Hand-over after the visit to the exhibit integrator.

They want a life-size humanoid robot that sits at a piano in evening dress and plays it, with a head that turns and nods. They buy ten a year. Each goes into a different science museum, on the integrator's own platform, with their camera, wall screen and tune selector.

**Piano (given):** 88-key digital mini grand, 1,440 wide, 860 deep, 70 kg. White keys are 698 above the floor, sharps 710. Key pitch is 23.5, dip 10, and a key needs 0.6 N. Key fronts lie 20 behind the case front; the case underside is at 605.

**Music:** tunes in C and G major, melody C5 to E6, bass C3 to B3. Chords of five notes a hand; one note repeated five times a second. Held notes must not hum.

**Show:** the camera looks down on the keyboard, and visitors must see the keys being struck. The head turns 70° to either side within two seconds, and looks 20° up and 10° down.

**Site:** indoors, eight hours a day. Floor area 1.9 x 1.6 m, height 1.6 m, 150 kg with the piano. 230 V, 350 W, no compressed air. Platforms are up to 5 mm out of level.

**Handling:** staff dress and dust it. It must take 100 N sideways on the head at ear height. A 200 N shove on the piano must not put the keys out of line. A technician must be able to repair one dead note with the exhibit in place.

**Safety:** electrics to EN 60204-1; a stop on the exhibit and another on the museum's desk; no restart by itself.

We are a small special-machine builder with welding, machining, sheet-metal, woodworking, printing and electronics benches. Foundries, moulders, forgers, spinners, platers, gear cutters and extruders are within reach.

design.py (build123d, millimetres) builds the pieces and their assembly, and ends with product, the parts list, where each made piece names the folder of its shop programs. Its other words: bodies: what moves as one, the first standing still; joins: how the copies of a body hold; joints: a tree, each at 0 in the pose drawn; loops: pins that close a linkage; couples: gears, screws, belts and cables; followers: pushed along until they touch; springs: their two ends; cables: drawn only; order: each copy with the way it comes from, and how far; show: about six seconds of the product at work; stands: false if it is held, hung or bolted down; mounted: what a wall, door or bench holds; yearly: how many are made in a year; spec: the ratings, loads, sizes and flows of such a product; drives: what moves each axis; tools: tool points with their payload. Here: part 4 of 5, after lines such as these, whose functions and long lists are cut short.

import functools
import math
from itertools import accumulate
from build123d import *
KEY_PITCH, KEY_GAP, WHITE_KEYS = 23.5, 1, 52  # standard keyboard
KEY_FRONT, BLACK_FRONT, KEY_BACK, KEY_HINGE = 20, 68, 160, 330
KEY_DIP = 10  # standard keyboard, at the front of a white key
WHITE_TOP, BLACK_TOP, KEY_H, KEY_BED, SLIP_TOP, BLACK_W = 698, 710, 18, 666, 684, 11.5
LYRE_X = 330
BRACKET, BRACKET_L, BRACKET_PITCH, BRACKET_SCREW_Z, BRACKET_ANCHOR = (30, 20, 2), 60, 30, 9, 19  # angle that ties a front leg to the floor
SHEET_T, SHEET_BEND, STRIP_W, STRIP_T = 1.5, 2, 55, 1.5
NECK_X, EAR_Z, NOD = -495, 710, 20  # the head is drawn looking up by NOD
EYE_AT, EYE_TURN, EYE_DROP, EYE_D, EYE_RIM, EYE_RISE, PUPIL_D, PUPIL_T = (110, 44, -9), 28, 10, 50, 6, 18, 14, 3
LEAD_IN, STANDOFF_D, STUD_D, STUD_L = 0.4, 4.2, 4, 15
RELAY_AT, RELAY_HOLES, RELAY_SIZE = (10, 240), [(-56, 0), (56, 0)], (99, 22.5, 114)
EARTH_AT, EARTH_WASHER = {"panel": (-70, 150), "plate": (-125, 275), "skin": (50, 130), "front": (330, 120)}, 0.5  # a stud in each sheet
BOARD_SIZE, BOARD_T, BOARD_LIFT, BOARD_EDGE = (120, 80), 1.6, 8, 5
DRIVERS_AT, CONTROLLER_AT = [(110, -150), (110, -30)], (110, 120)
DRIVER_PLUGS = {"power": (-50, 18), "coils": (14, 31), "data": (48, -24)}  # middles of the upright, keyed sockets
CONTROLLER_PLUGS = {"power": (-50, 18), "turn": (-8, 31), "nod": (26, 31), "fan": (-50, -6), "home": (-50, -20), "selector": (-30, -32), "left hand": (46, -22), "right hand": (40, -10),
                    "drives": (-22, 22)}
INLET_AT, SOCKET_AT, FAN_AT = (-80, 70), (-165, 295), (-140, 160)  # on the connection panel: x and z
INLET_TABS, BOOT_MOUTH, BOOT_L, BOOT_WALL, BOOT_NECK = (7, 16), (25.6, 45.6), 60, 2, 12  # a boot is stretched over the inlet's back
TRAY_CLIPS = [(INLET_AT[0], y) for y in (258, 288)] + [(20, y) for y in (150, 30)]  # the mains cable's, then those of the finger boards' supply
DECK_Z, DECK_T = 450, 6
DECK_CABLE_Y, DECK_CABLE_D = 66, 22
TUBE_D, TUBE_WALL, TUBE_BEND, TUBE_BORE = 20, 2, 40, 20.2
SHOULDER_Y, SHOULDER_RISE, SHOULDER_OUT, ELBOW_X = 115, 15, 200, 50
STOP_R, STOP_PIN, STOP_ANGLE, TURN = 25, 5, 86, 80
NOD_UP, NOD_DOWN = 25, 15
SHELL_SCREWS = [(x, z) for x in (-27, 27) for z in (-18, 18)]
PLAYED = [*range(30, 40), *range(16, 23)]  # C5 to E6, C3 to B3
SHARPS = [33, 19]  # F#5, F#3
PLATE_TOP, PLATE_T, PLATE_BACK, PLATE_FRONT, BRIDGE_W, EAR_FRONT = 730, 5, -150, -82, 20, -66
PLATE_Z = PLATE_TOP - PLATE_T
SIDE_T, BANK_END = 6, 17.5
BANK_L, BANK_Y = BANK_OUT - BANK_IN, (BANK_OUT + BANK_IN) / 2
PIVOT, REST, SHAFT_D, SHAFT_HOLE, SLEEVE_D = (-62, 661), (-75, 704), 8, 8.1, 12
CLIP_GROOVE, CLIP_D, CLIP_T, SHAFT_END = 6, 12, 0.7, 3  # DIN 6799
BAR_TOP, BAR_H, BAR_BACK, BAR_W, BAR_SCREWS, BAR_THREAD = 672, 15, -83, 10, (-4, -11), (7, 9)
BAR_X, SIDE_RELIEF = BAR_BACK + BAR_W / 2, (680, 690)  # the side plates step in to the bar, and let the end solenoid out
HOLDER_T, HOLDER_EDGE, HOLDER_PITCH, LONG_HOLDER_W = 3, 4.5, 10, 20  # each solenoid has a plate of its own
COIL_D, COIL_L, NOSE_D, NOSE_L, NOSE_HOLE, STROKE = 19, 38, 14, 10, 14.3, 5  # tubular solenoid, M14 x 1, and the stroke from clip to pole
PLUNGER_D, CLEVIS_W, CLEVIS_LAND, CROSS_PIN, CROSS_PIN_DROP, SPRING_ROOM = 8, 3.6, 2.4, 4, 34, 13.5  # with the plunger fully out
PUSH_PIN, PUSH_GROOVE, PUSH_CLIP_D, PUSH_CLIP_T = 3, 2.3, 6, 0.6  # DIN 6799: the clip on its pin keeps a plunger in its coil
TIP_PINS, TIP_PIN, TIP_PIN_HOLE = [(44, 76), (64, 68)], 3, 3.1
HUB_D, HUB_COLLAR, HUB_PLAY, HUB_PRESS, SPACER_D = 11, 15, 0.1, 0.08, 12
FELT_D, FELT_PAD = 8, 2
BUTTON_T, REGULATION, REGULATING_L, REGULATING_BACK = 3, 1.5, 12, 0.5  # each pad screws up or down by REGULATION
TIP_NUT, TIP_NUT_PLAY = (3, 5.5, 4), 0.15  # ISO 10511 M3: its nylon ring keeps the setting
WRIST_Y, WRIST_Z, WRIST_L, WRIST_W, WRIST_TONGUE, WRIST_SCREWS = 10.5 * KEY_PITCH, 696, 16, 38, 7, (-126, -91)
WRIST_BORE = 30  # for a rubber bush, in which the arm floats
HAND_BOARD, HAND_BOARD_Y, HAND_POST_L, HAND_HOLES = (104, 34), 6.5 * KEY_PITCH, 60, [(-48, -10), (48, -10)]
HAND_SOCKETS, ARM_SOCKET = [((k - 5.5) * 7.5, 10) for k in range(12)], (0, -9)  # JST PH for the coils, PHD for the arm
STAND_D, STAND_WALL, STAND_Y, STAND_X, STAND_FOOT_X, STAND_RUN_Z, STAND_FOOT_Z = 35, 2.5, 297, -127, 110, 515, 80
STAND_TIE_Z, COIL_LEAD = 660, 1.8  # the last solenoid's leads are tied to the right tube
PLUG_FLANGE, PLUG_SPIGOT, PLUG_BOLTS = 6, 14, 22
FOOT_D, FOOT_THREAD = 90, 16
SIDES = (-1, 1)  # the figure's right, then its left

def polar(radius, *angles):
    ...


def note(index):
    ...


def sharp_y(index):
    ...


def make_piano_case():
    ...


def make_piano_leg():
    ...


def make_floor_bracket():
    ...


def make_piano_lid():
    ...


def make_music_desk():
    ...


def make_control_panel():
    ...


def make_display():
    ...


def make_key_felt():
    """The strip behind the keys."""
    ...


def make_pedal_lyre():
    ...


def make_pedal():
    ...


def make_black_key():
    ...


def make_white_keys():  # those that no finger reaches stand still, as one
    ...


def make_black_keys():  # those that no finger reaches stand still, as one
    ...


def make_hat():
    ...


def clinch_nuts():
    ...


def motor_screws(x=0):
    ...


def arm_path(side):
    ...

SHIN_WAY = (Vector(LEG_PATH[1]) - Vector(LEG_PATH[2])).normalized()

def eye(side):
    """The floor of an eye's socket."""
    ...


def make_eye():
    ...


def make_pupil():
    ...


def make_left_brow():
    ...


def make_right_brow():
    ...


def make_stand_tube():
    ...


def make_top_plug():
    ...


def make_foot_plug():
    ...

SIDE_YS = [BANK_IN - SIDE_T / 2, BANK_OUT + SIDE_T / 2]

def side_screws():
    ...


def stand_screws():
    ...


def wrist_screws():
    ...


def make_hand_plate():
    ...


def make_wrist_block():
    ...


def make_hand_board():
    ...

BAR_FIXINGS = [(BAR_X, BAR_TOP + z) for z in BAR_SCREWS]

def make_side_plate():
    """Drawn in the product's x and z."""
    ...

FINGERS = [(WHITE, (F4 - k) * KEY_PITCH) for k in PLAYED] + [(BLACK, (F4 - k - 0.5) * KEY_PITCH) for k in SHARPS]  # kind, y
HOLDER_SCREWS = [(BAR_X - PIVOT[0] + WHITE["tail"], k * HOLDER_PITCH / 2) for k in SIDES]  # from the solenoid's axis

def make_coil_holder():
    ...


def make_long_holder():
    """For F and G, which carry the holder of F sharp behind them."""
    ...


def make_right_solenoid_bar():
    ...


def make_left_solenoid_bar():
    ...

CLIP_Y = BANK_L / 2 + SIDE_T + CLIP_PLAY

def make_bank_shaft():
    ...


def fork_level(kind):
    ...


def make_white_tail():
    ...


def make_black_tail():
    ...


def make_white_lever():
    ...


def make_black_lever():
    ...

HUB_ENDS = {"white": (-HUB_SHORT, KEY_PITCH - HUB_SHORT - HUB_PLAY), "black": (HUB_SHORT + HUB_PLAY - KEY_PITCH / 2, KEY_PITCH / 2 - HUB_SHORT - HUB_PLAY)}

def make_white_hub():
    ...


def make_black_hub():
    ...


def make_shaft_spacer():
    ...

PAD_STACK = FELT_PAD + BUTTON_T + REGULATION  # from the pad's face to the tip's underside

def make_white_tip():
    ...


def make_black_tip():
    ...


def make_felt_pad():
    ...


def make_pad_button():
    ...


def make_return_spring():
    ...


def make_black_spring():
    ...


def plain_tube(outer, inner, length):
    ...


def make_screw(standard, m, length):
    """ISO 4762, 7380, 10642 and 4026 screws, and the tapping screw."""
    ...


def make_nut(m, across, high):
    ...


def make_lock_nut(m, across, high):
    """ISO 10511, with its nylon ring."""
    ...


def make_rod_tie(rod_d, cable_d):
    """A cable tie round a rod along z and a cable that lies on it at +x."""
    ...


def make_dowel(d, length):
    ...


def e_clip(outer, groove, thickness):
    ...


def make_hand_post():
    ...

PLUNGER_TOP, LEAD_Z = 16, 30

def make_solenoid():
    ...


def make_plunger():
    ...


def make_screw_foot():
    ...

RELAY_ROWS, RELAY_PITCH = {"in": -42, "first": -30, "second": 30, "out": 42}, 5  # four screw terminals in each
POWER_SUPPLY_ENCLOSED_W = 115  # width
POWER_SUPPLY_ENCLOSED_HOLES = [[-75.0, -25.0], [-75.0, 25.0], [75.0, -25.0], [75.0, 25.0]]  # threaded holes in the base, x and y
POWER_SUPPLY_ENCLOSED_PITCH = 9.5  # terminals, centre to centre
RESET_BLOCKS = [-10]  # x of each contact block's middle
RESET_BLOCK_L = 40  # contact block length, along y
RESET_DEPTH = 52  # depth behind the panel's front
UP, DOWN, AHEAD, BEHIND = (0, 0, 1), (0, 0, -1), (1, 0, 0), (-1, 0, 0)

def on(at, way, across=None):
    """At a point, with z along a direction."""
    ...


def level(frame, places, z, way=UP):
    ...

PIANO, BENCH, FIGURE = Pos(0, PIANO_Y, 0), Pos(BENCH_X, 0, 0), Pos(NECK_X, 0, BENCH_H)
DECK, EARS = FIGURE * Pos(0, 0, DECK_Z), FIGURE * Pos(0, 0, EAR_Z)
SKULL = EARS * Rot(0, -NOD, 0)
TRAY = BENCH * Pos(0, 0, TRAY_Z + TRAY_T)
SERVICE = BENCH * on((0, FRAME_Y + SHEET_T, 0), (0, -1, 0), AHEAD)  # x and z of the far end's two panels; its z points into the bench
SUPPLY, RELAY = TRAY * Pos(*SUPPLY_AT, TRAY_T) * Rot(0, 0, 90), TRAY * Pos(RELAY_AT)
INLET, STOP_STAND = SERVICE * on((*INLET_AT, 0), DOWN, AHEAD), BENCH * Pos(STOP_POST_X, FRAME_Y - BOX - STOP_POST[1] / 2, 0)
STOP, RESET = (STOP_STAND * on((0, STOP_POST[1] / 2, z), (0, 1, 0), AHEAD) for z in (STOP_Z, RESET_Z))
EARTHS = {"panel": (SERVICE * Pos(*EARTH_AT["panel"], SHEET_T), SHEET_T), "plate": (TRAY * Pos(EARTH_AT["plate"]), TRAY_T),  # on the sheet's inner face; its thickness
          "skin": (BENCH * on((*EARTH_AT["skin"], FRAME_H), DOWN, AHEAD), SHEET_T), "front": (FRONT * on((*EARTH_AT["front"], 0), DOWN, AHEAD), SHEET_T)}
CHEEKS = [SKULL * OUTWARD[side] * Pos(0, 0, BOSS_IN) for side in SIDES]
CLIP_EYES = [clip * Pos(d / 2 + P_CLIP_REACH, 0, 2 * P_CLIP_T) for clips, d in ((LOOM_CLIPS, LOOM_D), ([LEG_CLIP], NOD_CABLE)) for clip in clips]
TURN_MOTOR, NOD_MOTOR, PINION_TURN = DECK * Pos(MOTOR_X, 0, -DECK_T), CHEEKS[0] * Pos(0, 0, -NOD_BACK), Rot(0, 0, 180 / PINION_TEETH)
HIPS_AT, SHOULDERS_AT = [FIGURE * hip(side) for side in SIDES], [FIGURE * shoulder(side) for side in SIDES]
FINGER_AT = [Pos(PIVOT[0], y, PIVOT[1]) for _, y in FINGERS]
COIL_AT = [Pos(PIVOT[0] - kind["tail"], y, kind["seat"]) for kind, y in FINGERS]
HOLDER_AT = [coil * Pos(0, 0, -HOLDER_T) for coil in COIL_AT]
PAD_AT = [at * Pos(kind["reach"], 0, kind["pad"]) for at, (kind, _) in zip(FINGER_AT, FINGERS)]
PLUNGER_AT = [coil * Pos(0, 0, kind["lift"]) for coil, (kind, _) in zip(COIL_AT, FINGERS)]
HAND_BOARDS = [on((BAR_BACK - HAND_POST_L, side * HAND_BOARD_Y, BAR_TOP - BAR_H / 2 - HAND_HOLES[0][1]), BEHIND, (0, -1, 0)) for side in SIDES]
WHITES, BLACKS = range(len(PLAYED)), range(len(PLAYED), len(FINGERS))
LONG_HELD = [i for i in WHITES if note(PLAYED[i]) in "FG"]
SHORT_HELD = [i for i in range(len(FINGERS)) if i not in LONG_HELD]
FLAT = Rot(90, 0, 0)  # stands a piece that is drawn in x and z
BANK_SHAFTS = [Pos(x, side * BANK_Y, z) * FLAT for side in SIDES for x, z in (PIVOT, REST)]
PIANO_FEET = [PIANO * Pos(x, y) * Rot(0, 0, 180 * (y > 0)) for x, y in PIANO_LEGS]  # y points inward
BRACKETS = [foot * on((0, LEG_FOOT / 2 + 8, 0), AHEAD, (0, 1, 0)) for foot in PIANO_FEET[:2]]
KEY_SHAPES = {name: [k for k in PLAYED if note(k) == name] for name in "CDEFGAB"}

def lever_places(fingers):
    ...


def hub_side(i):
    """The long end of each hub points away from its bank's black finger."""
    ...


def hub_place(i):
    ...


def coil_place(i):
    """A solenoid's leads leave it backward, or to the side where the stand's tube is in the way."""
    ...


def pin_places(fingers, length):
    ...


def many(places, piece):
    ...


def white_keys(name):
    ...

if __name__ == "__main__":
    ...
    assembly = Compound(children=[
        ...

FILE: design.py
        *many([place for cheek in CHEEKS for place in level(cheek, SHELL_SCREWS, 4)], make_screw("ISO7380", 4, 12)),  # Head screw
        *many([SKULL * eye(side) for side in SIDES], make_eye()),  # Eye
        *many([SKULL * eye(side) * Pos(0, 0, EYE_RISE - PUPIL_T) for side in SIDES], make_pupil()),  # Pupil
        SKULL * make_right_brow(),  # Right brow-1
        SKULL * make_left_brow(),  # Left brow-1
        SKULL * make_hat(),  # Hat-1

        *many([Pos(0, side * STAND_Y, 0) for side in SIDES], make_stand_tube()),  # Stand tube
        *many([on((STAND_X, side * STAND_Y, PLATE_Z), DOWN, AHEAD) for side in SIDES], make_top_plug()),  # Top plug
        *many([Pos(STAND_FOOT_X, side * STAND_Y, STAND_FOOT_Z - PLUG_FLANGE) for side in SIDES], make_foot_plug()),  # Foot plug
        *many([Pos(STAND_FOOT_X, side * STAND_Y, 0) for side in SIDES], make_screw_foot()),  # Screw foot
        *many([on((STAND_FOOT_X, side * STAND_Y, STAND_FOOT_Z - PLUG_FLANGE), DOWN) for side in SIDES], make_nut(FOOT_THREAD, 24, 14.8)),  # Foot nut
        on((STAND_X, -STAND_Y, STAND_TIE_Z), UP, (0, -1, 0)) * make_rod_tie(STAND_D, COIL_LEAD),  # Stand tie-1
        Pos(0, 0, PLATE_TOP) * make_hand_plate(),  # Hand plate-1
        *many(level(Pos(), stand_screws(), PLATE_TOP), make_screw("ISO4762", 4, 12)),  # Stand screw
        *many([Pos(0, side * WRIST_Y, PLATE_Z) for side in SIDES], make_wrist_block()),  # Wrist block
        *many(level(Pos(), wrist_screws(), PLATE_TOP), make_screw("ISO4762", 5, 12)),  # Wrist screw
        *many([on((PLATE_BACK, side * WRIST_Y, WRIST_Z), AHEAD) for side in SIDES], plain_tube(WRIST_BORE, TUBE_D, WRIST_L)),  # Wrist bush
        *many([Pos(0, side * y, 0) * FLAT for side in SIDES for y in SIDE_YS], make_side_plate()),  # Side plate
        *many(level(Pos(), side_screws(), PLATE_TOP), make_screw("ISO10642", 3, 12)),  # Side screw
        Pos(BAR_X, -BANK_Y, BAR_TOP) * make_right_solenoid_bar(),  # Right solenoid bar-1
        Pos(BAR_X, BANK_Y, BAR_TOP) * make_left_solenoid_bar(),  # Left solenoid bar-1
        *many([on((x, side * (BANK_Y + end * (BANK_L / 2 + SIDE_T)), z), (0, side * end, 0)) for side in SIDES for end in SIDES for x, z in BAR_FIXINGS], make_screw("ISO4762", 3, 12)),  # Bar screw
        *many(BANK_SHAFTS, make_bank_shaft()),  # Bank shaft
        *many([shaft * on((0, 0, end * CLIP_Y), (0, 0, end), (0, 1, 0)) for shaft in BANK_SHAFTS for end in SIDES], e_clip(CLIP_D, CLIP_GROOVE, CLIP_T)),  # Shaft clip
        *many([shaft * Pos(0, 0, -BANK_L / 2) for shaft in BANK_SHAFTS[1::2]], plain_tube(SLEEVE_D, SHAFT_D - 0.3, BANK_L)),  # Rest sleeve
        on((PIVOT[0], FINGERS[PLAYED.index(min(PLAYED))][1] + HUB_ENDS["white"][1] + HUB_PLAY, PIVOT[1]), (0, 1, 0)) * make_shaft_spacer(),  # Shaft spacer-1
        *many(map(coil_place, range(len(FINGERS))), make_solenoid()),  # Solenoid
        *many(PLUNGER_AT, make_plunger()),  # Plunger
        *many([plunger * Pos(0, 0, COIL_L) for plunger in PLUNGER_AT], e_clip(PUSH_CLIP_D, PUSH_GROOVE, PUSH_CLIP_T)),  # Plunger clip
        *many([coil * on((0, 0, -HOLDER_T), DOWN, AHEAD) for coil in COIL_AT], make_nut(NOSE_D, 17, 2.5)),  # Solenoid nut
        *many([HOLDER_AT[i] for i in SHORT_HELD], make_coil_holder()),  # Coil holder
        *many([HOLDER_AT[i] for i in LONG_HELD], make_long_holder()),  # Long holder
        *many([place for i in WHITES for place in level(HOLDER_AT[i], HOLDER_SCREWS, -BAR_H, DOWN)], make_screw("ISO4762", 3, 20)),  # Holder screw
        *many([place for i in BLACKS for place in level(HOLDER_AT[i], HOLDER_SCREWS, -HOLDER_T, DOWN)], make_screw("ISO4762", 3, 8)),  # Sharp screw
        *many([PLUNGER_AT[i] * Pos(0, 0, -NOSE_L - SPRING_ROOM) for i in WHITES], make_return_spring()),  # Return spring
        *many([PLUNGER_AT[i] * Pos(0, 0, -NOSE_L - SPRING_ROOM) for i in BLACKS], make_black_spring()),  # Black spring
        *many([place for board in HAND_BOARDS for place in level(board, HAND_HOLES, -HAND_POST_L)], make_hand_post()),  # Hand post
        *many(HAND_BOARDS, make_hand_board()),  # Hand board
        *many([place for board in HAND_BOARDS for place in level(board, HAND_HOLES, BOARD_T)], make_screw("ISO7380", 3, 8)),  # Hand board screw
        *many([FINGER_AT[i] * FLAT for i in WHITES], make_white_tail()),  # White tail
        *many([FINGER_AT[i] * FLAT for i in BLACKS], make_black_tail()),  # Black tail
        *many(lever_places(WHITES), make_white_lever()),  # White lever
        *many(lever_places(BLACKS), make_black_lever()),  # Black lever
        *many(map(hub_place, WHITES), make_white_hub()),  # White hub
        *many(map(hub_place, BLACKS), make_black_hub()),  # Black hub
        *many([FINGER_AT[i] for i in WHITES], make_white_tip()),  # White tip
        *many([FINGER_AT[i] for i in BLACKS], make_black_tip()),  # Black tip
        *many(pin_places(WHITES, 12), make_dowel(TIP_PIN, 12)),  # White pin
        *many(pin_places(BLACKS, 6), make_dowel(TIP_PIN, 6)),  # Black pin
        *many([pad * Pos(0, 0, PAD_STACK) for pad in PAD_AT], make_lock_nut(*TIP_NUT)),  # Tip nut
        *many([pad * Pos(0, 0, FELT_PAD + REGULATING_BACK + REGULATING_L) for pad in PAD_AT], make_screw("ISO4026", 3, REGULATING_L)),  # Regulating screw
        *many([pad * Pos(0, 0, FELT_PAD) for pad in PAD_AT], make_pad_button()),  # Pad button
        *many(PAD_AT, make_felt_pad()),  # Felt pad

        PIANO * make_piano_case(),  # Piano case-1
        PIANO * make_piano_lid(),  # Piano lid-1
        PIANO * make_music_desk(),  # Music desk-1
        PIANO * make_control_panel(),  # Piano panel-1
        PIANO * make_display(),  # Piano display-1
        PIANO * make_key_felt(),  # Key felt-1
        *many(PIANO_FEET, make_piano_leg()),  # Piano leg
        *many(BRACKETS, make_floor_bracket()),  # Floor bracket
        *many([at * on((BRACKET[2], BRACKET_SCREW_Z, k * BRACKET_PITCH / 2), AHEAD) for at in BRACKETS for k in SIDES], make_screw("TAPPING", 3.9, 25)),  # Bracket screw
        PIANO * make_pedal_lyre(),  # Pedal lyre-1
        *many([PIANO * Pos(LYRE_X - 45, k * 80, 45) for k in (-1, 0, 1)], make_pedal()),  # Pedal
        PIANO * make_white_keys(),  # White keys-1
        PIANO * make_black_keys(),  # Black keys-1
        *white_keys("C"),  # Key C
        *white_keys("D"),  # Key D
        *white_keys("E"),  # Key E
        *white_keys("F"),  # Key F
        *white_keys("G"),  # Key G
        *white_keys("A"),  # Key A
        *white_keys("B"),  # Key B
        *many([PIANO * Pos(0, sharp_y(k), 0) for k in SHARPS], make_black_key()),  # Key F sharp
    ])


# ---------------------------------------------------------------- product
def copies(piece, *numbers):
    """The first n copies of a piece, or those from one number to another."""
    return [f"{piece}-{n}" for n in range(numbers[0] if len(numbers) > 1 else 1, numbers[-1] + 1)]


def made(material, finish, *names):
    return {name: {"folder": name.lower().replace(" ", "_"), "material": material, "finish": finish} for name in names}


def standard(size, *names, **more):
    return {name: {"bought": size, **more} for name in names}


def bought(what, material, finish, grams, **more):
    return {"bought": what, "material": material, "finish": finish, "grams": grams, **more}


def thread(d, pitch, z0, z1, male=False, at=(0, 0)):
    return {"male": male, "d": d, "pitch": pitch, "from": [*at, z0], "to": [*at, z1]}


def put(names, way, travel):
    return {"put": [names] if isinstance(names, str) else names, "from": list(way), "travel": travel}


def group(name, *steps):
    return {"group": name, "steps": [{"put": [steps[0]] if isinstance(steps[0], str) else steps[0]}, *steps[1:]]}


def point(frame, *at):
    return [round(v, 3) for v in (frame * Pos(*at)).position]


def way(frame, *direction):
    return [round(v, 5) for v in (frame * Pos(*direction)).position - frame.position]


def across(side):
    return (0, side, 0)


ALL, ARMS = len(FINGERS), ["Right arm tube-1", "Left arm tube-1"]
NOTES = [f"{note(k)}{(k + 5) // 7}" for k in PLAYED] + [f"F sharp {(k + 5) // 7}" for k in SHARPS]
KEYS = [f"Key {note(k)}-{KEY_SHAPES[note(k)].index(k) + 1}" for k in PLAYED] + copies("Key F sharp", len(SHARPS))
BANKS = {side: [i for i, (_, y) in enumerate(FINGERS) if y * side > 0] for side in SIDES}
PIANO_NAME, MOTOR_NAME = "digital mini grand piano, 88 keys, 230 V", "planetary gear motor 36 mm, 24 V, 60 rpm, 3 N m, encoder"
SOLENOID_NAME = "tubular push-pull solenoid 19 x 38, 24 V, 24 W at 25% duty, 9 N over 6 mm, holds 12 N seated at 6 W, with thermal fuse 115 C, leads and plug"
RESET_NAME, STOP_NAME = "industrial push button 22 mm, momentary, flush, 1 NO", "emergency stop button 22 mm, 40 mm head, twist release, 2 NC"
SUPPLY_NAME, SOCKET_NAME = "enclosed power supply 24 V 350 W, 14.6 A, 215 x 115 x 30", "round panel socket M16 x 1 with nut, 8 pins, 4 A"
PIANO_PARTS = ["Piano case-1", "Piano lid-1", "Music desk-1", "Piano panel-1", "Piano display-1", "Key felt-1", *copies("Piano leg", 3), "Pedal lyre-1", *copies("Pedal", 3), "White keys-1", "Black keys-1", *KEYS]
LEG_CLIP_SET = ["Leg clip-1", f"Clip washer-{len(CLIP_EYES)}", f"Clip screw-{len(TRAY_CLIPS) + 1}"]
ALUMINIUM, STEEL, WHITE_PAINT = "aluminium 6061-T6", "mild steel S235", "#f4f1e8 paint"


def finger_copies(i):
    """Its two plates, hub, tail, tip, three pins, regulating nut and screw, button and pad."""
    kind, n = ("White", i + 1) if i in WHITES else ("Black", i - len(WHITES) + 1)
    return [*copies(f"{kind} lever", 2 * n - 1, 2 * n), f"{kind} hub-{n}", f"{kind} tail-{n}", f"{kind} tip-{n}", *copies(f"{kind} pin", 3 * n - 2, 3 * n),
            *[f"{piece}-{i + 1}" for piece in ("Tip nut", "Regulating screw", "Pad button", "Felt pad")]]


def holder_copy(i):
    return f"Long holder-{LONG_HELD.index(i) + 1}" if i in LONG_HELD else f"Coil holder-{SHORT_HELD.index(i) + 1}"


def holder_screws(i):
    piece, n = ("Holder screw", i + 1) if i in WHITES else ("Sharp screw", i - len(WHITES) + 1)
    return copies(piece, 2 * n - 1, 2 * n)


def spring_copy(i):
    return f"Return spring-{i + 1}" if i in WHITES else f"Black spring-{i - len(WHITES) + 1}"


pieces = {
    **made(STEEL, WHITE_PAINT, "Floor rail", "Top rail", "Bench post", "Cross rail", "Seat bearer", "Stop post", "Stop post cap", "Stand tube", "Top plug", "Foot plug"),
    **made("steel DC01", WHITE_PAINT, "End panel", "Service panel", "Connection panel", "Stop post cover", "Bench skin", "Front panel"),
    **made("acrylic", "#12a8cc plastic", "Corner strip"),
    **made("galvanised steel DX51D", "zinc steel", "Mounting plate", "Supply plate", "Home vane", "Coil holder", "Long holder", "Bearing cap"),
    **made(ALUMINIUM, "aluminium", "Floor bracket"),
    **made("FR4", "green plastic", "Finger board", "Controller board"),
    **made(STEEL, "dark grey paint", "Seat plate", "Spine", "Spine cap"),
    **made(STEEL, "zinc steel", "Right arm tube", "Left arm tube", "Leg tube"),
    **made(ALUMINIUM, "aluminium", "Shoulder deck", "Shoulder clamp", "Hip clamp", "Neck housing", "Head cheek", "Tie rod", "Motor post", "Motor plate", "Hand plate", "Wrist block", "Side plate", "Right solenoid bar", "Left solenoid bar"),
    **made(ALUMINIUM, "black anodised aluminium", "Yoke bar"),
    **made(STEEL, "blackened steel", "Yoke leg"),
    **made("stainless steel 303", "stainless steel", "Nod axle", "Drive axle", "Bank shaft", "Pinion"),
    **made("free-cutting steel 11SMnPb30", "blackened steel", "Neck shaft"),
    **made("brass C360", "brass", "Neck gear", "Pad button"),
    **made("acetal (POM)", "white plastic", "White hub", "Black hub", "Shaft spacer", "White tail", "Black tail"),
    **made("PA12", "grey plastic", "Loin shell", "Back shell", "Belly shell", "Chest shell", "Ankle block"),
    **made("PA12", "white paint", "Face shell", "Skull shell", "Ear pod", "Eye"),
    **made("resin", "black plastic", "Right brow", "Left brow"),
    **made("resin", "#ead9a0 plastic", "White tip", "Black tip"),
    **made("acrylic", "clear", "White lever", "Black lever"),
    **made("acrylic", "black plastic", "Pupil"),
    **made("felt", "white felt", "Felt pad"),
    **made("stainless steel 304", "stainless steel", "Return spring", "Black spring"),
    **made("FR4", "black plastic", "Hand board"),
    **standard("ISO7380 M3x8", "Board screw", "Hand board screw", "Cap screw"), **standard("ISO7380 M3x10", "Pod screw", "Sensor screw", "Nod motor screw"), **standard("ISO7380 M3x16", "Axle screw"),
    **standard("ISO7380 M4x8", "Supply plate screw", "Relay screw", "Clip screw"), **standard("ISO7380 M4x5", "Supply screw"), **standard("ISO10642 M3x10", "Inlet screw", "Vane screw"),
    **standard("ISO7380 M4x16", "Spine screw", "Motor plate screw"), **standard("ISO7380 M4x12", "Panel screw", "Plate screw", "Panel clip screw", "Head screw"), **standard("ISO7380 M4x35", "Fan screw"),
    **standard("ISO4762 M3x12", "Bar screw"), **standard("ISO4762 M4x12", "Housing screw", "Stand screw", finish="blackened steel"),
    **standard("ISO4762 M5x12", "Deck screw", "Wrist screw", finish="blackened steel"), **standard("ISO4762 M5x16", "Shoulder screw"), **standard("ISO4762 M8x16", "Seat bolt"),
    **standard("ISO10642 M3x12", "Turn motor screw", "Side screw"), **standard("ISO10642 M4x16", "Yoke screw"), **standard("ISO10642 M4x20", "Tie screw", "Post screw"), **standard("ISO10642 M5x16", "Hip screw"),
    **standard("ISO4026 M4x5", "Pinion set screw"), **standard("ISO4026 M5x6", "Limb set screw"), **standard("CLINCH M4", "Clinch nut"), **standard("TAPPING 3.9x25", "Bracket screw"),
    **standard("TAPPING 3.9x16", "Seam screw"), **standard("STANDOFF M3x10", "Standoff"), **standard(f"STUD M{STUD_D}x{STUD_L}", "Earth stud"), **standard("DIN6799 6", "Shaft clip"),
    **standard("ISO10511 M3", "Inlet nut", "Tip nut"), **standard("ISO10511 M4", "Fan nut", "Clip nut"), **standard("ISO4032 M4", "Earth nut"), **standard("ISO4032 M16", "Foot nut", finish="blackened steel"),
    **standard("ISO2338 3x6", "Black pin"), **standard("ISO2338 3x12", "White pin"), **standard("DIN6799 2.3", "Plunger clip"),
    **standard("ISO4762 M3x20", "Holder screw"), **standard("ISO4762 M3x8", "Sharp screw"), **standard("ISO4026 M3x12", "Regulating screw"),
    **standard("ISO7380 M5x16", "Leg screw"), **standard("ISO7089 M4", "Clip washer"),
    **{name: bought(f"slotted spring pin ISO 8752 5 x {length}, heavy duty, 17.54 kN", "spring steel", "blackened steel", round(0.091 * length, 1))
       for name, length in (("Turn stop", 12), ("Nod stop", 18), ("Gear pin", 18))},
    **standard("BEARING 6804", "Neck bearing outer", "Neck bearing inner"), **standard("BEARING 6902", "Ear bearing outer", "Ear bearing inner"),
    "Rivet nut": bought("blind rivet nut M4, reduced head, sheet 0.5-3, steel", "zinc steel", "zinc steel", 1.1, threads=[thread(4, 0.7, -6, -10.5)]),
    "Cable tie": bought("cable tie 3.6 x 140, nylon, 180 N", "PA6", "white plastic", 0.7, flexible=True),
    "Neck circlip": bought("shaft circlip DIN 471 20 x 1.2, groove 19 x 1.3", "spring steel", "blackened steel", 1.3),
    "Ear circlip": bought("shaft circlip DIN 471 15 x 1, groove 14.3 x 1.1", "spring steel", "blackened steel", 0.7),
    **dict.fromkeys(("Bar tie", "Head tie"), bought("cable tie 2.5 x 100, nylon, 80 N", "PA6", "black plastic", 0.3, flexible=True)),
    "Stand tie": bought("cable tie 2.5 x 160, nylon, 80 N", "PA6", "#d9a441 plastic", 0.5, flexible=True),
    "Leg clip": bought("nylon P-clip 4 mm, 10 wide, M4, black", "PA6", "black plastic", 0.55, flexible=True),
    "Loom clip": bought("nylon P-clip 8 mm, 10 wide, M4, black", "PA6", "black plastic", 0.8, flexible=True),
    "Inlet boot": bought("push-on insulating boot for a 27 x 47 fused inlet, flame-retardant", "rubber", "black rubber", 24, flexible=True),
    "Gear key": bought("parallel key DIN 6885 A 4 x 4 x 10", "steel C45", "steel", 1.2),
    "Solenoid nut": bought("thin panel nut M14x1, hexagon 17, 2.5 thick, brass", "brass", "nickel", 2.3, threads=[thread(NOSE_D, 1, 0, 2.5)]),
    "Solenoid": bought(SOLENOID_NAME, "steel and copper", "blackened steel", 62, threads=[thread(NOSE_D, 1, -NOSE_L, 0, True)]),
    "Plunger": bought(SOLENOID_NAME, "steel", "nickel", 17),
    "Gearbox": bought(MOTOR_NAME, "steel and zinc", "steel", 181.7, threads=[thread(3, 0.5, 0, -7, at=at) for at in motor_screws()]),
    "Motor": bought(MOTOR_NAME, "zinc steel", "grey zinc steel", 227),
    "Motor shaft": bought(MOTOR_NAME, "steel C45", "steel", 11),
    "Home sensor": bought("flat inductive sensor 27 x 10 x 6, 24 V NPN, 3 mm", "ABS", "orange plastic", 8),
    "Nod coupling": bought("Oldham coupling 25 x 28, clamp hubs with 8 mm D bores, 4 N m, 1 mm offset", "aluminium", "aluminium", 30),
    "Power supply": bought(SUPPLY_NAME, "aluminium", "aluminium", 760, threads=[thread(4, 0.7, 0, 4, at=at) for at in POWER_SUPPLY_ENCLOSED_HOLES]),
    "Terminal cover": bought(SUPPLY_NAME, "PC", "clear", 2.6),
    "Power relay": bought("two-channel safety relay 24 V, monitored manual reset, 3 NO of 8 A, force-guided, 22.5 wide, with fixing lugs", "PA6", "yellow plastic", 190),
    "Mains inlet": bought("IEC appliance inlet with switch and fuse, C14, 10 A, screwed, with fuse T 4 A", "PA6", "black plastic", 30),
    "Stop button body": bought(STOP_NAME, "PA6", "black plastic", 14, threads=[thread(22, 1.5, -13, -0.5, True)]),
    "Stop button head": bought(STOP_NAME, "PA6", "red plastic", 14),
    "Stop button nut": bought(STOP_NAME, "PA6", "grey plastic", 4, threads=[thread(22, 1.5, -8, -2)]),
    "Stop button contacts": bought(STOP_NAME, "PA6", "grey plastic", 28),
    "Reset button body": bought(RESET_NAME, "PA6", "black plastic", 12, threads=[thread(22, 1.5, -1, -14, True)]),
    "Reset button head": bought(RESET_NAME, "PC", "blue plastic", 2.5),
    "Reset button nut": bought(RESET_NAME, "PA6", "grey plastic", 3, threads=[thread(22, 1.5, -2, -7)]),
    "Reset button contacts": bought(RESET_NAME, "PA6", "grey plastic", 19),
    "Selector socket": bought(SOCKET_NAME, "zinc", "nickel", 12, threads=[thread(16, 1, 0, 11.5, True)]),
    "Socket nut": bought(SOCKET_NAME, "brass", "nickel", 1.4, threads=[thread(16, 1, 0, 2)]),
    "Fan": bought("axial fan 80 x 80 x 25, 24 V, 2.4 W, 64 m3/h", "PBT", "black plastic", 74),
    "Grommet": bought("push-in rubber grommet for a 25 mm hole, bore 19, 1.5 mm panel", "rubber", "black rubber", 3, flexible=True),
    "Deck grommet": bought("push-in rubber grommet for a 22 mm hole, bore 16, 6 mm panel", "rubber", "black rubber", 3, flexible=True),
    "Tube bush": bought("slit rubber end bush for tube 20 x 2, with an 11 mm cable hole", "rubber", "black rubber", 1.8),
    "Strip tape": bought("double-sided elastic foam tape 50 x 0.5, cut to length", "foam", "white foam", 8),
    "Earth washer": bought("toothed lock washer DIN 6797 A 4.3", "spring steel", "zinc steel", 0.1),
    "Screw foot": bought("rigid levelling foot M16 x 88, class 8.8, base 90 with anchor holes", "steel", "blackened steel", 560, threads=[thread(FOOT_THREAD, 2, 22, STAND_FOOT_Z + 30, True)]),
    "Rest sleeve": bought("silicone tube 7.5 x 11.5, stretched on its rod", "silicone", "white rubber", 18),
    "Wrist bush": bought("soft rubber bush 20 x 30 x 16, 40 Shore A", "rubber", "black rubber", 7),
    "Hand post": bought("hexagon standoff M3 x 60, male and female, brass", "brass", "nickel", 13, threads=[thread(3, 0.5, -6, 0, True), thread(3, 0.5, HAND_POST_L, HAND_POST_L - 9)]),
    "Long padding": bought("foam tube 20 x 60, slit", "foam", "grey foam", 14),
    "Short padding": bought("foam tube 20 x 60, slit, short", "foam", "grey foam", 8),
    "Jacket": bought("dinner jacket", "fabric", "#1b1a1c fabric", 800),
    "Trousers": bought("suit trousers", "fabric", "#1b1a1c fabric", 480),
    "Shirt": bought("dress shirt front with collar", "fabric", "white fabric", 70),
    "Bow tie": bought("bow tie", "fabric", "black fabric", 15),
    "Shoe": bought("leather shoe, size 39", "leather", "#1b1a1c leather", 350),
    "Hat": bought("felt fedora, size 58", "felt", "#1b1a1c felt", 160),
    "Piano case": bought(PIANO_NAME, "MDF", WHITE_PAINT, 41000),
    "Piano lid": bought(PIANO_NAME, "MDF", WHITE_PAINT, 10000),
    "Music desk": bought(PIANO_NAME, "MDF", WHITE_PAINT, 1400),
    "Piano panel": bought(PIANO_NAME, "ABS", "#2a2426 plastic", 900),
    "Piano display": bought(PIANO_NAME, "glass", "#3a55f0 plastic", 40),
    "Key felt": bought(PIANO_NAME, "felt", "#b0262c felt", 3),
    "Piano leg": bought(PIANO_NAME, "beech", WHITE_PAINT, 2000),
    "Pedal lyre": bought(PIANO_NAME, "MDF", WHITE_PAINT, 3000),
    "Pedal": bought(PIANO_NAME, "brass", "brass", 190),
    "White keys": bought(PIANO_NAME, "ABS", "white plastic", 3000),
    "Black keys": bought(PIANO_NAME, "ABS", "black plastic", 2300),
    **{f"Key {name}": bought(PIANO_NAME, "ABS", "white plastic", 85) for name in KEY_SHAPES},
    "Key F sharp": bought(PIANO_NAME, "ABS", "black plastic", 68),
}

bodies = {
    "frame": [],
    "yoke": ["Neck shaft-1", "Neck circlip-1", "Gear key-1", "Neck gear-1", "Gear pin-1", *copies("Neck bearing inner", 2), "Yoke bar-1", *copies("Yoke screw", 4), *copies("Yoke leg", 2),
             *copies("Leg screw", 4), *copies("Nod stop", 2), "Nod axle-1", "Drive axle-1", "Nod coupling-1", *copies("Axle screw", 6), *copies("Ear pod", 2), *copies("Pod screw", 4),
             *copies("Ear bearing inner", 2), "Motor shaft-2", "Home vane-1", *copies("Vane screw", 2), *copies("Ear circlip", 2), *copies("Bar tie", 2), *LEG_CLIP_SET],
    "pinion": ["Motor shaft-1", "Pinion-1", "Pinion set screw-1"],
    "head": [*copies("Head cheek", 2), *copies("Ear bearing outer", 2), "Gearbox-2", "Motor-2", *copies("Nod motor screw", 4), *copies("Tie rod", 2), *copies("Tie screw", 4), "Face shell-1", "Skull shell-1",
             "Motor plate-1", *copies("Motor post", 2), *copies("Post screw", 2), *copies("Motor plate screw", 2), *copies("Head screw", 8), *copies("Eye", 2), *copies("Pupil", 2), "Right brow-1", "Left brow-1", "Hat-1",
             *copies("Bearing cap", 2), *copies("Cap screw", 6), *copies("Head tie", 2)],
}
joints = [
    {"name": "turn", "type": "hinge", "on": "frame", "moves": "yoke", "at": point(DECK, 0, 0, 0), "axis": UP, "range": [-TURN, TURN]},
    {"name": "turn motor", "type": "hinge", "on": "frame", "moves": "pinion", "at": point(TURN_MOTOR, 0, 0, 0), "axis": UP},
    {"name": "nod", "type": "hinge", "on": "yoke", "moves": "head", "at": point(EARS, 0, 0, 0), "axis": across(1), "range": [NOD - NOD_UP, NOD + NOD_DOWN]},
]
drives = [
    # Speeds are without load. The turn motor's current is limited, which keeps the pinion within the 60 N that its shaft may carry sideways.
    {"joint": "turn", "by": ["Gearbox-1", "Motor shaft-1"], "rated": 1.5, "peak": 1.8, "speed": 180},
    # The nod motor's is limited to 0.3 A: the show's quickest nod needs 0.43 N m without the motor's rotor, and a finger under the chin meets less than 20 N.
    {"joint": "nod", "by": ["Gearbox-2", "Motor shaft-2"], "rated": 0.6, "peak": 0.6, "speed": 360},
]

# The screws of neck, head, limbs and hands, and the solenoids' nuts, go in with medium threadlocker.
joins = [
    *[[f"Bench post-{n}", f"{rail}-{(n + 1) // 2}", "weld"] for n in range(1, 5) for rail in ("Floor rail", "Top rail")],  # MIG
    *[[f"Cross rail-{n}", f"{'Floor' if n < 3 else 'Top'} rail-{r}", "weld"] for n in range(1, 5) for r in (1, 2)],
    *[[f"Seat bearer-{n}", f"Top rail-{r}", "weld"] for n in (1, 2) for r in (1, 2)],
    *[["End panel-1", f"Bench post-{n}", "weld"] for n in (1, 3)],  # stitched from inside
    *[["Connection panel-1", tube, "weld"] for tube in ("Bench post-2", "Cross rail-2", "Cross rail-4")],
    ["Stop post-1", "Cross rail-4", "weld"], ["Stop post cap-1", "Stop post-1", "weld"],
    *[[tape, panel, "glue"] for tape, panel in zip(copies("Strip tape", 4), ("End panel-1", "End panel-1", "Connection panel-1", "Service panel-1"))],
    *[[strip, tape, "glue"] for strip, tape in zip(copies("Corner strip", 4), copies("Strip tape", 4))],
    ["Inlet boot-1", "Mains inlet-1", "press"], ["Stand tie-1", "Stand tube-1", "tie"],
    *[[standoff, "Mounting plate-1", "press"] for standoff in copies("Standoff", 12) + copies("Clinch nut", len(clinch_nuts()))],
    *[[stud, sheet, "press"] for stud, sheet in zip(copies("Earth stud", 4), ("Connection panel-1", "Mounting plate-1", "Bench skin-1", "Front panel-1"))],  # clinched, and masked from the powder
    *[[nut, tube, "crimp"] for nut, tube in zip(copies("Rivet nut", 20), [*copies("Bench post", 4), *copies("Bench post", 3, 4), *sorted(copies("Floor rail", 2) * 2), *["Spine-1"] * 4,
                                                                       *["Cross rail-2"] * 2, *["Cross rail-4"] * 2, *["Stop post-1"] * 2])],
    ["Spine-1", "Seat plate-1", "weld"], ["Spine-1", "Spine cap-1", "weld"],
    ["Nod coupling-1", "Drive axle-1", "clamp"], ["Nod coupling-1", "Motor shaft-2", "clamp"],
    ["Gear pin-1", "Neck gear-1", "press"], ["Neck circlip-1", "Neck shaft-1", "snap"], ["Grommet-1", "Bench skin-1", "snap"],
    *[[bush, tube, "press"] for bush, tube in zip(copies("Tube bush", 6), [*ARMS, *copies("Leg tube", 2), *ARMS])],
    # The clothes are held by self-adhesive hook tape, and come off for service
    ["Trousers-1", "Belly shell-1", "glue"], ["Jacket-1", "Back shell-1", "glue"], ["Shirt-1", "Chest shell-1", "glue"], ["Hat-1", "Skull shell-1", "glue"], ["Bow tie-1", "Shirt-1", "glue"],
    ["Right brow-1", "Face shell-1", "glue"], ["Left brow-1", "Face shell-1", "glue"],
    *[[f"Long padding-{n + 1}", tube, "glue"] for n, tube in enumerate(["Right arm tube-1"] * 2 + ["Left arm tube-1"] * 2 + ["Leg tube-1"] * 2 + ["Leg tube-2"] * 2)],
]
for n in (1, 2):
    joins += [[f"{a}-{n}", b if "-" in b else f"{b}-{n}", how] for a, b, how in (
        ("Top plug", "Stand tube", "weld"), ("Foot plug", "Stand tube", "weld"), ("Short padding", "Leg tube", "glue"), ("Ankle block", "Leg tube", "glue"), ("Shoe", "Ankle block", "glue"),
        ("Neck bearing outer", "Neck housing-1", "press"), ("Ear bearing outer", "Head cheek", "press"),
        ("Neck bearing inner", "Neck shaft-1", "press"), ("Ear bearing inner", ("Drive axle-1", "Nod axle-1")[n - 1], "press"),  # push fits, located by shoulders and circlips
        ("Ear circlip", ("Drive axle-1", "Nod axle-1")[n - 1], "snap"), ("Bar tie", "Yoke bar-1", "tie"), ("Head tie", "Tie rod-1", "tie"),
        ("Turn stop", "Shoulder deck-1", "press"), ("Deck grommet", "Shoulder deck-1", "snap"), ("Nod stop", "Yoke leg", "press"), ("Eye", "Face shell-1", "glue"), ("Pupil", "Eye", "glue"),
        ("Wrist bush", "Wrist block", "glue"))]

# With its key down a plunger carries 1.8 N of spring and 2 N of key, less 0.2 N for the weights. It then lies on its pole, and holds 9 N at 45% of its current, 5 N when warm.
# The pole is a finger's only hard stop. Each note is regulated while it is held, with a 1.5 key through its tip, until the piano's key has 0.5 of its dip left.
# A finger's rating is that of the strike, at the solenoid's 25% duty.
loops, followers, springs, tools, finger_steps = [], [], [], [], []
for i, ((kind, y), name) in enumerate(zip(FINGERS, NOTES)):
    finger, plunger, key, n = f"finger {name}", f"plunger {name}", f"key {name}", i + 1
    near, far, hub, tail, tip, *pins, nut, screw, button, pad = finger_copies(i)
    bodies |= {finger: finger_copies(i), plunger: [f"Plunger-{n}", f"Plunger clip-{n}"], key: [KEYS[i]]}
    joints += [
        {"name": finger, "type": "hinge", "on": "frame", "moves": finger, "at": point(FINGER_AT[i], 0, 0, 0), "axis": across(1), "range": [0, kind["swing"]]},
        {"name": plunger, "type": "slide", "on": "frame", "moves": plunger, "at": point(COIL_AT[i], 0, 0, 0), "axis": UP, "range": [0, STROKE - kind["lift"]]},
        {"name": key, "type": "hinge", "on": "frame", "moves": key, "at": [KEY_HINGE, y, WHITE_TOP - KEY_H], "axis": across(-1), "range": [0, round(math.degrees(KEY_DIP / (KEY_HINGE - KEY_FRONT)), 2)]},
    ]
    loops.append({"between": [finger, plunger], "type": "slot", "at": point(FINGER_AT[i], -kind["tail"], 0, fork_level(kind)), "axis": across(1), "along": AHEAD})
    followers.append({"joint": key, "between": [KEYS[i], pad], "toward": -1})
    springs.append({"copy": spring_copy(i), "from": ["frame", point(COIL_AT[i], 0, 0, -NOSE_L)], "to": [plunger, point(PLUNGER_AT[i], 0, 0, -NOSE_L - SPRING_ROOM)]})
    drives.append({"joint": finger, "by": [f"Solenoid-{n}", f"Plunger-{n}"], "rated": round(9 * kind["tail"] / 1000, 2), "peak": round(14 * kind["tail"] / 1000, 2), "speed": 250})
    tools.append({"on": pad, "at": point(FINGER_AT[i], kind["reach"], 0, kind["pad"]), "payload_kg": 0.06})  # the key's 60 g, which push the pad up and don't hang on it
    joins += [[tail, hub, "press"], [tip, near, "glue"], [tip, far, "glue"], [pins[0], tip, "glue"], [pins[1], tip, "glue"], [pins[2], near, "glue"],
              [nut, tip, "glue"], [button, screw, "glue"], [pad, button, "glue"], [f"Plunger clip-{n}", f"Plunger-{n}", "snap"]]
    finger_steps += [group(finger, hub, put(tail, across(-hub_side(i)), 30), put(near, across(-1), 30), put(tip, across(1), 30), put(far, across(1), 30),
                           put(pins, across(1), 20), put(nut, DOWN, 10), put(screw, DOWN, 15), put(button, DOWN, 10), put(pad, DOWN, 10)),
                     group(plunger, f"Plunger-{n}", put(spring_copy(i), UP, 70)),
                     group(f"solenoid {name}", f"Solenoid-{n}", put(f"@{plunger}", DOWN, 60), put(f"Plunger clip-{n}", BEHIND, 8),
                           put(holder_copy(i), DOWN, 45), put(f"Solenoid nut-{n}", DOWN, 40))]


def bank_steps(side):
    """The fingers are threaded on their shaft and lie against the rest. The solenoids follow one by one: each holder slides on the bar, which leads the pin into its fork.

    A solenoid is changed the same way with hands and piano in place: unplug it, take its two screws out from below, draw it 24 back, and lower it beside the board's posts.
    F sharp goes 7 back, 12 inward and down, and comes off before F or G. Beside the stand's tube, after 7 back, E6 goes outward round the tube, and D6 inward once C6 is off.
    """
    b, fingers = (side + 1) // 2, BANKS[side]
    row = sorted(fingers, key=lambda i: side * FINGERS[i][1])
    return group(f"bank {b + 1}", f"Side plate-{2 * b + 1}", put(copies("Bank shaft", 2 * b + 1, 2 * b + 2), across(side), 20),
                 *[put(f"@finger {NOTES[i]}", across(side), 270) for i in row], *[put("Shaft spacer-1", across(side), 270)] * b, put(f"Rest sleeve-{b + 1}", across(side), 270),
                 put(f"Side plate-{2 * b + 2}", across(side), 20), put(copies("Shaft clip", 4 * b + 1, 4 * b + 4), DOWN, 12), put("Left solenoid bar-1" if b else "Right solenoid bar-1", BEHIND, 60),
                 *[put(copies("Bar screw", 4 * b + 2 * k + 1, 4 * b + 2 * k + 2), across(side * end), 20) for k, end in enumerate(SIDES)],
                 *[step for i in fingers for step in (put(f"@solenoid {NOTES[i]}", BEHIND, 50), put(holder_screws(i), DOWN, 25))],
                 put(copies("Hand post", 2 * b + 1, 2 * b + 2), BEHIND, 30), put(f"Hand board-{b + 1}", BEHIND, 10), put(copies("Hand board screw", 2 * b + 1, 2 * b + 2), BEHIND, 12))


def stand_steps(n):
    return group(f"stand {n}", f"Stand tube-{n}", put(f"Top plug-{n}", UP, 30), put(f"Foot plug-{n}", DOWN, 30),
                 group(f"foot {n}", f"Screw foot-{n}", put(f"Foot nut-{n}", UP, 60)), put(f"@foot {n}", DOWN, 50))


def cheek_steps(n, side, axle):
    inside = across(-side)
    return group(f"cheek {n}", f"Head cheek-{n}", put([f"Ear bearing outer-{n}", f"Ear bearing inner-{n}"], inside, 10), put(f"Bearing cap-{n}", inside, 10),
                 put(copies("Cap screw", 3 * n - 2, 3 * n), inside, 12), put(axle, across(side), 30), put(f"Ear circlip-{n}", inside, 20))


def ear_steps(n, side):
    return [put(f"@yoke leg {n}", across(side), 30), put(copies("Axle screw", 3 * n - 2, 3 * n), across(side), 20)]


def earth_steps(n, name):  # the ring lugs between the stud's two nuts are not drawn
    inward = way(EARTHS[name][0], 0, 0, 1)
    return [put(f"Earth stud-{n}", [-v for v in inward], 20), *[put(piece, inward, 20) for piece in (f"Earth washer-{n}", *copies("Earth nut", 2 * n - 1, 2 * n))]]


def dressed(name):
    return {"put": [name], "in_place": "opened"}  # laid round the figure with its seams open, and closed with hook tape


GAZE, CROWN_UP = way(SKULL, 1, 0, 0), way(SKULL, 0, 0, 1)
order = [
    {"put": copies("Floor rail", 2)}, put(copies("Cross rail", 2), UP, 40), put(copies("Bench post", 4), UP, 40), put(copies("Top rail", 2), UP, 40),
    put(copies("Cross rail", 3, 4) + copies("Seat bearer", 2), UP, 40), put("Stop post-1", UP, 40), put("Stop post cap-1", UP, 20), put("End panel-1", across(-1), 20), put(copies("Strip tape", 2), across(-1), 20), put(copies("Corner strip", 2), across(-1), 20),
    put(copies("Rivet nut", 2), BEHIND, 15), put(copies("Rivet nut", 3, 6), AHEAD, 15), put(copies("Rivet nut", 7, 10), UP, 15), put(copies("Rivet nut", 15, 18), across(1), 15), put(copies("Rivet nut", 19, 20), across(-1), 15),
    group("connections", "Connection panel-1", earth_steps(1, "panel")[0]), put("@connections", across(1), 30), *earth_steps(1, "panel")[1:], put("Strip tape-3", across(1), 20), put("Corner strip-3", across(1), 20),
    put("Mains inlet-1", across(1), 60),
    put(["Selector socket-1", "Fan-1", *copies("Loom clip", 2)], across(-1), 60),
    put(["Socket nut-1", *copies("Inlet screw", 2), *copies("Fan screw", 4), *copies("Panel clip screw", 2)], across(1), 45), put(copies("Clip washer", 2), across(-1), 15),
    put(copies("Inlet nut", 2) + copies("Fan nut", 4) + copies("Clip nut", 2), across(-1), 60), put("Inlet boot-1", across(-1), 40),
    group("service", "Service panel-1", put("Strip tape-4", across(1), 20), put("Corner strip-4", across(1), 20)),
    group("supply", ["Power supply-1", "Terminal cover-1"], put("Supply plate-1", DOWN, 10), put(copies("Supply screw", 4), DOWN, 10)),
    group("electrics", "Mounting plate-1", put(copies("Standoff", 12) + copies("Clinch nut", len(clinch_nuts())), DOWN, 15), *earth_steps(2, "plate"), put("@supply", UP, 20), put("Power relay-1", UP, 20),
          put(copies("Loom clip", 3, 6), UP, 15), put(copies("Clip washer", 3, 6), UP, 15), put(copies("Supply plate screw", 4) + copies("Relay screw", 2) + copies("Clip screw", 4), UP, 15),
          put([*copies("Finger board", 2), "Controller board-1"], UP, 20), put(copies("Board screw", 12), UP, 15)),
    {"put": ["@electrics"], "path": [[0, 0, 10], [520, 0, 0]]}, put(copies("Plate screw", 4), UP, 15),
    group("skin", "Bench skin-1", *earth_steps(3, "skin")), put("@skin", UP, 520), put(copies("Panel screw", 2), BEHIND, 15), put("Grommet-1", UP, 15),
    group("front", "Front panel-1", *earth_steps(4, "front")), put("@front", AHEAD, 20), put(copies("Panel screw", 3, 6), AHEAD, 15),
    put("@service", across(1), 20), put(copies("Earth washer", 5, 8), across(1), 10), put(copies("Panel screw", 7, 10), across(1), 15),  # it comes off again for wiring and service
    put(["Stop button body-1", "Stop button head-1", "Reset button body-1", "Reset button head-1"], across(1), 60), put(["Stop button nut-1", "Reset button nut-1"], across(-1), 110),
    put(["Stop button contacts-1", "Reset button contacts-1"], across(-1), 110),  # through the window in the post's back
    put("Stop post cover-1", across(-1), 20), put(copies("Earth washer", 9, 10), across(-1), 10), put(copies("Panel screw", 11, 12), across(-1), 15),

    group("backbone", "Seat plate-1", put("Spine-1", UP, 20), put("Spine cap-1", UP, 20), put(copies("Rivet nut", 11, 14), BEHIND, 15),
          put(copies("Hip clamp", 2), UP, 20), put(copies("Hip screw", 4), DOWN, 25)),
    put("@backbone", UP, 20), put(copies("Seat bolt", 4), UP, 30),
    group("housing", "Neck housing-1", put(["Neck bearing outer-1", "Neck bearing inner-1"], UP, 15), put(["Neck bearing outer-2", "Neck bearing inner-2"], DOWN, 15)),
    group("spindle", "Neck shaft-1", put("Gear key-1", AHEAD, 10), put("Neck gear-1", DOWN, 85), put("Gear pin-1", UP, 20),
          put("Home vane-1", DOWN, 15), put(copies("Vane screw", 2), DOWN, 15)),
    group("shoulders", "Shoulder deck-1", put([*copies("Turn stop", 2), *copies("Deck grommet", 2), "Home sensor-1", *copies("Shoulder clamp", 2)], UP, 20), put(copies("Sensor screw", 2), UP, 20), put(copies("Shoulder screw", 4), DOWN, 25),
          put("@housing", DOWN, 20), put(copies("Housing screw", 4), DOWN, 50), put(["Gearbox-1", "Motor-1", "Motor shaft-1"], DOWN, 30), put(copies("Turn motor screw", 4), UP, 20),
          put("Pinion-1", UP, 25), put("Pinion set screw-1", way(PINION_TURN, 1, 0, 0), 12), put("@spindle", UP, 85), put("Neck circlip-1", DOWN, 10)),
    put("@shoulders", UP, 130), put(copies("Deck screw", 4), UP, 20),
    *[put(f"Leg tube-{n + 1}", way(seat, 1, 0, 0), 60) for n, seat in enumerate(HIPS_AT)], put("Right arm tube-1", across(-1), 50), put("Left arm tube-1", across(1), 50),
    put(copies("Limb set screw", 2), UP, 12), *[put(f"Tube bush-{n}", way(seat, -1, 0, 0), 14) for n, seat in enumerate(SHOULDERS_AT + HIPS_AT, 1)],
    put(copies("Tube bush", 5, 6), AHEAD, 14), *[{"put": [pad], "along": tube} for pad, tube, _ in joins if "padding" in pad],

    *finger_steps, bank_steps(-1), bank_steps(1), stand_steps(1), stand_steps(2),
    *[group(f"wrist {n}", f"Wrist block-{n}", put(f"Wrist bush-{n}", BEHIND, 20)) for n in (1, 2)],
    group("hands", "Hand plate-1", put("@wrist 1", DOWN, 20), put("@wrist 2", DOWN, 20), put(copies("Wrist screw", 4), UP, 20), put("@bank 1", DOWN, 40), put("@bank 2", DOWN, 40),
          put(copies("Side screw", 8), UP, 20), put("@stand 1", DOWN, 20), put("@stand 2", DOWN, 20), put(copies("Stand screw", 8), UP, 20)),
    # The stand alone carries the hands. The arms still turn and slide in their shoulder clamps, find the wrists' bushes, and are locked once the stand's height is set.
    put("@hands", AHEAD, 300), put(copies("Limb set screw", 3, 4), UP, 12),
    {"put": ["Cable tie-1"], "in_place": "tied"},  # rests on the grommet, and takes the cables' pull off the trunk's plugs
    {"put": ["Stand tie-1"], "in_place": "tied"},
    put("Loin shell-1", BEHIND, 140), put("Back shell-1", BEHIND, 140), put(copies("Spine screw", 4), BEHIND, 60), put("Belly shell-1", AHEAD, 40), put("Chest shell-1", AHEAD, 160),
    put(copies("Seam screw", 8), BEHIND, 90),
    *[step for n, seat in enumerate(HIPS_AT, 1) for step in (
        group(f"shoe {n}", f"Shoe-{n}", put(f"Ankle block-{n}", UP, 90)), put(f"@shoe {n}", way(seat, *-SHIN_WAY), 70))],
    dressed("Trousers-1"), put("Shirt-1", AHEAD, 120), dressed("Jacket-1"), put("Bow tie-1", AHEAD, 30),
    put("Yoke bar-1", UP, 20), put(copies("Yoke screw", 4), UP, 25),

    group("face", "Face shell-1", *[step for n, side in enumerate(SIDES, 1) for out in [way(SKULL * eye(side), 0, 0, 1)] for step in (put(f"Eye-{n}", out, 25), put(f"Pupil-{n}", out, 10))],
          put(["Right brow-1", "Left brow-1"], GAZE, 30)),
    *[group(f"yoke leg {n}", f"Yoke leg-{n}", put(f"Nod stop-{n}", across(side), 20)) for n, side in enumerate(SIDES, 1)],
    group("nod drive", "Motor plate-1", put(["Gearbox-2", "Motor-2", "Motor shaft-2"], across(1), 30), put(copies("Nod motor screw", 4), across(-1), 15), put("Nod coupling-1", across(-1), 20)),
    cheek_steps(1, -1, "Drive axle-1"), cheek_steps(2, 1, "Nod axle-1"),
    group("head", "@cheek 1",
          put(copies("Motor post", 2), across(1), 20), put(copies("Post screw", 2), across(-1), 25), put("@nod drive", across(1), 30), put(copies("Motor plate screw", 2), across(1), 20),
          put(copies("Tie rod", 2), across(1), 20), put(copies("Tie screw", 2), across(-1), 25), put("@cheek 2", across(1), 20), put(copies("Tie screw", 3, 4), across(1), 25),
          {"put": copies("Head tie", 2), "in_place": "tied"},  # the motor's cable comes in through the left axle before the shells close
          put("@face", GAZE, 60), put("Skull shell-1", [-v for v in GAZE], 60), put(copies("Head screw", 4), across(-1), 20), put(copies("Head screw", 5, 8), across(1), 20),
          *ear_steps(1, -1), *ear_steps(2, 1)),
    put("@head", UP, 40),
    *[put(copies("Leg screw", 2 * n - 1, 2 * n), across(side), 20) for n, side in enumerate(SIDES, 1)],
    *[put(piece, across(1), 15) for piece in LEG_CLIP_SET], {"put": copies("Bar tie", 2), "in_place": "tied"},
    *[step for n, side in enumerate(SIDES, 1) for step in (put(f"Ear pod-{n}", across(side), 30), put(copies("Pod screw", 2 * n - 1, 2 * n), across(side), 20))],
    put("Hat-1", CROWN_UP, 60),

    put(PIANO_PARTS, AHEAD, 250),  # its keys are lined up with the fingers, and then the brackets keep it there
    put(copies("Floor bracket", 2), UP, 30), *[put(copies("Bracket screw", 2 * n - 1, 2 * n), across(-side), 30) for n, side in enumerate(SIDES, 1)],
]


def bar(turn, nod, *notes, seconds=0.45):
    down = {f"finger {name}": FINGERS[NOTES.index(name)][0]["swing"] for name in notes}
    return [{"move": {"turn": turn, "nod": nod, **down}, "seconds": seconds}, {"move": dict.fromkeys(down, 0), "seconds": 0.2}]


show = [*bar(0, 18, "C3", "G3", "C5", "E5"), *bar(15, 32, "E3", "G5", "C6"), *bar(30, 22, "F3", "A3", "F5", "A5"), *bar(10, 33, "D3", "F sharp 3", "F sharp 5", "D6"),
        *bar(-20, 24, "G3", "B3", "D5", "B5"), *bar(-50, 14, "C3", "E3", "G5", "E6"), *bar(-70, 28, "G3", "D5", "F5"), *bar(-30, 12, "C3", "G3", "E5", "C6"), {"move": {"turn": 0, "nod": 0}, "seconds": 0.8}]


def cable(d, colour, *route):
    """A cable through corners (x, y, z) or (x, y, z, radius). A body's name among them carries the corners after it."""
    body, corners = "frame", []
    for item in route:
        if isinstance(item, str):
            body = item
        else:
            corners.append((body, Vector(*item[:3]), item[3] if len(item) > 3 else CABLE_BEND * d))
    runs = [(b[1] - a[1]).normalized() for a, b in zip(corners, corners[1:])]
    through = [(*corners[0][:2], runs[0])]
    for (body, at, radius), come, go in zip(corners[1:], runs, runs[1:]):
        cut = radius * math.tan(math.radians(come.get_angle(go)) / 2)
        middle = [(body, at + (go - come).normalized() * (math.hypot(cut, radius) - radius), (come + go).normalized())] if cut > 25 else []
        through += [(body, at - come * cut, come), *middle, (body, at + go * cut, go)] if cut > 0.1 else [(body, at, go)]
    through.append((*corners[-1][:2], runs[-1]))
    return {"d": d, "finish": f"{colour} rubber", "through": [[body, [round(v, 2) for v in at], [round(v, 4) for v in run]] for body, at, run in through]}


def lifted(corners, height):
    """From a terminal up or down to the height at which its wire crosses the bench."""
    x, y, z = corners[-1]
    return corners if abs(z - height) < 1 else [*corners, (x, y, height)]


def wire(d, colour, start, end, height):
    return cable(d, colour, *lifted(start, height), *lifted(end, height)[::-1])


def supply_terminal(k, aside=0):
    """L, N, earth, three of 0 V, three of +24 V."""
    y = POWER_SUPPLY_ENCLOSED_PITCH * (k + 0.5) + 3 - POWER_SUPPLY_ENCLOSED_W / 2 + aside
    return [point(SUPPLY, x, y, 18.8) for x in (102, 124 + 2 * k + 4 * aside)]


def relay_terminal(row, k):
    """Rows: 13, 23, 33; A1, S11, S12, S33; A2, S21, S22, S34; 14, 24, 34."""
    return [point(RELAY, RELAY_ROWS[row], (k - 1.5) * RELAY_PITCH, RELAY_SIZE[2] - 6)]


def reset_terminal(row):
    return [point(RESET, RESET_BLOCKS[0], row * (RESET_BLOCK_L / 2 - 6), z) for z in (1 - RESET_DEPTH, -RESET_DEPTH - 25)]


def socket_pin(x, z, out):
    return [point(SERVICE, SOCKET_AT[0] + x, SOCKET_AT[1] + z, deep) for deep in (SHEET_T + 12, out)]


def inlet_tab(column, row, out):
    """Rows: the inlet's earth, the switch."""
    return [point(INLET, INLET_TABS[0] * column, INLET_TABS[1] * row, z) for z in (-32, -out)]


def stop_terminal(column, row):
    return [point(STOP, 5 * column, y * row, -39) for y in (13, 36)]


def earth_lug(name, angle, *out):
    """From between a stud's nuts along its sheet, and then so far out from the sheet."""
    low = EARTH_WASHER + 3.2
    return [point(EARTHS[name][0], *polar(r, angle)[0], z) for r, z in ((3.5, low), (28, low), *[(28, z) for z in out])]


def plug(board, at, aside=0):
    return [point(TRAY, board[0] + at[0] + aside, board[1] + at[1], BOARD_LIFT + BOARD_T)]


def controller(name, aside=0):
    return plug(CONTROLLER_AT, CONTROLLER_PLUGS[name], aside)


def riser(start, height, x, y):
    """From a board, through the grommet in the seat, into the trunk."""
    return [*lifted(start, height), (NECK_X + x, y, height), point(FIGURE, x, y, 60)]


def arm_cable(side):
    _, shoulder_bend, elbow, wrist = (point(FIGURE, *corner) for corner in arm_path(side))
    deck = [point(FIGURE, 0, side * DECK_CABLE_Y, z) for z in (300, DECK_Z + SHOULDER_RISE)]
    return cable(7, "grey", *riser(plug(DRIVERS_AT[side > 0], DRIVER_PLUGS["coils"]), 300 + 10 * side, 0, 5.6 * side), *deck, (*shoulder_bend, TUBE_BEND), (*elbow, TUBE_BEND), wrist)


def wrist_tail(side):
    """Beyond the arm's tube the cable's cores lie flat, and go round the wrist to their plug on the hand board."""
    board, y, beside = HAND_BOARDS[side > 0], side * WRIST_Y, side * (WRIST_Y - WRIST_W / 2 - 12)
    behind, ahead = point(board, *ARM_SOCKET, 16), PLATE_BACK + WRIST_L + 14
    return cable(2.5, "orange", point(FIGURE, *arm_path(side)[-1]), (ahead, y, WRIST_Z), (ahead, beside, WRIST_Z), (behind[0], beside - side * KEY_PITCH, WRIST_Z), behind, point(board, *ARM_SOCKET, BOARD_T))


def coil_lead(i):
    """A solenoid's own pair of leads, over the hand board's edge and into its socket from behind."""
    y = FINGERS[i][1]
    side = 1 if y > 0 else -1
    row = sorted(BANKS[side], key=lambda k: -FINGERS[k][1])
    board, (u, v) = HAND_BOARDS[side > 0], HAND_SOCKETS[row.index(i) + (len(HAND_SOCKETS) - len(row)) // 2]
    leaving = lambda out: point(coil_place(i), -COIL_D / 2 - 1 - out, 0, LEAD_Z)
    x, _, z = leaving(0)
    past_wrist = (PLATE_BACK + WRIST_L + 8, side * (WRIST_Y - WRIST_W / 2 - 16), z)
    if abs(y) > STAND_Y:  # round the outside of the stand's tube, under its tie, and up beside the wrist
        on_tube, low = side * (STAND_Y + (STAND_D + COIL_LEAD) / 2), STAND_TIE_Z - 10
        route = [leaving(14), (STAND_X, on_tube, z), (STAND_X, on_tube, low), (STAND_X - STAND_D / 2 - 4, on_tube, low), (STAND_X - STAND_D / 2 - 4, side * (STAND_Y - 16), low),
                 (*past_wrist[:2], low), past_wrist]
    elif abs(y) > WRIST_Y - WRIST_W / 2:
        route = [leaving(10), past_wrist]
    else:
        route = [(min(x - 5, BAR_BACK - HAND_POST_L + 4), y, z)]
    over = z - point(board, 0, 0, 0)[2]
    return cable(COIL_LEAD, "orange", leaving(0), *route, *[point(board, u, *at) for at in ((over, 6), (over, 19), (v, 19), (v, BOARD_T))])
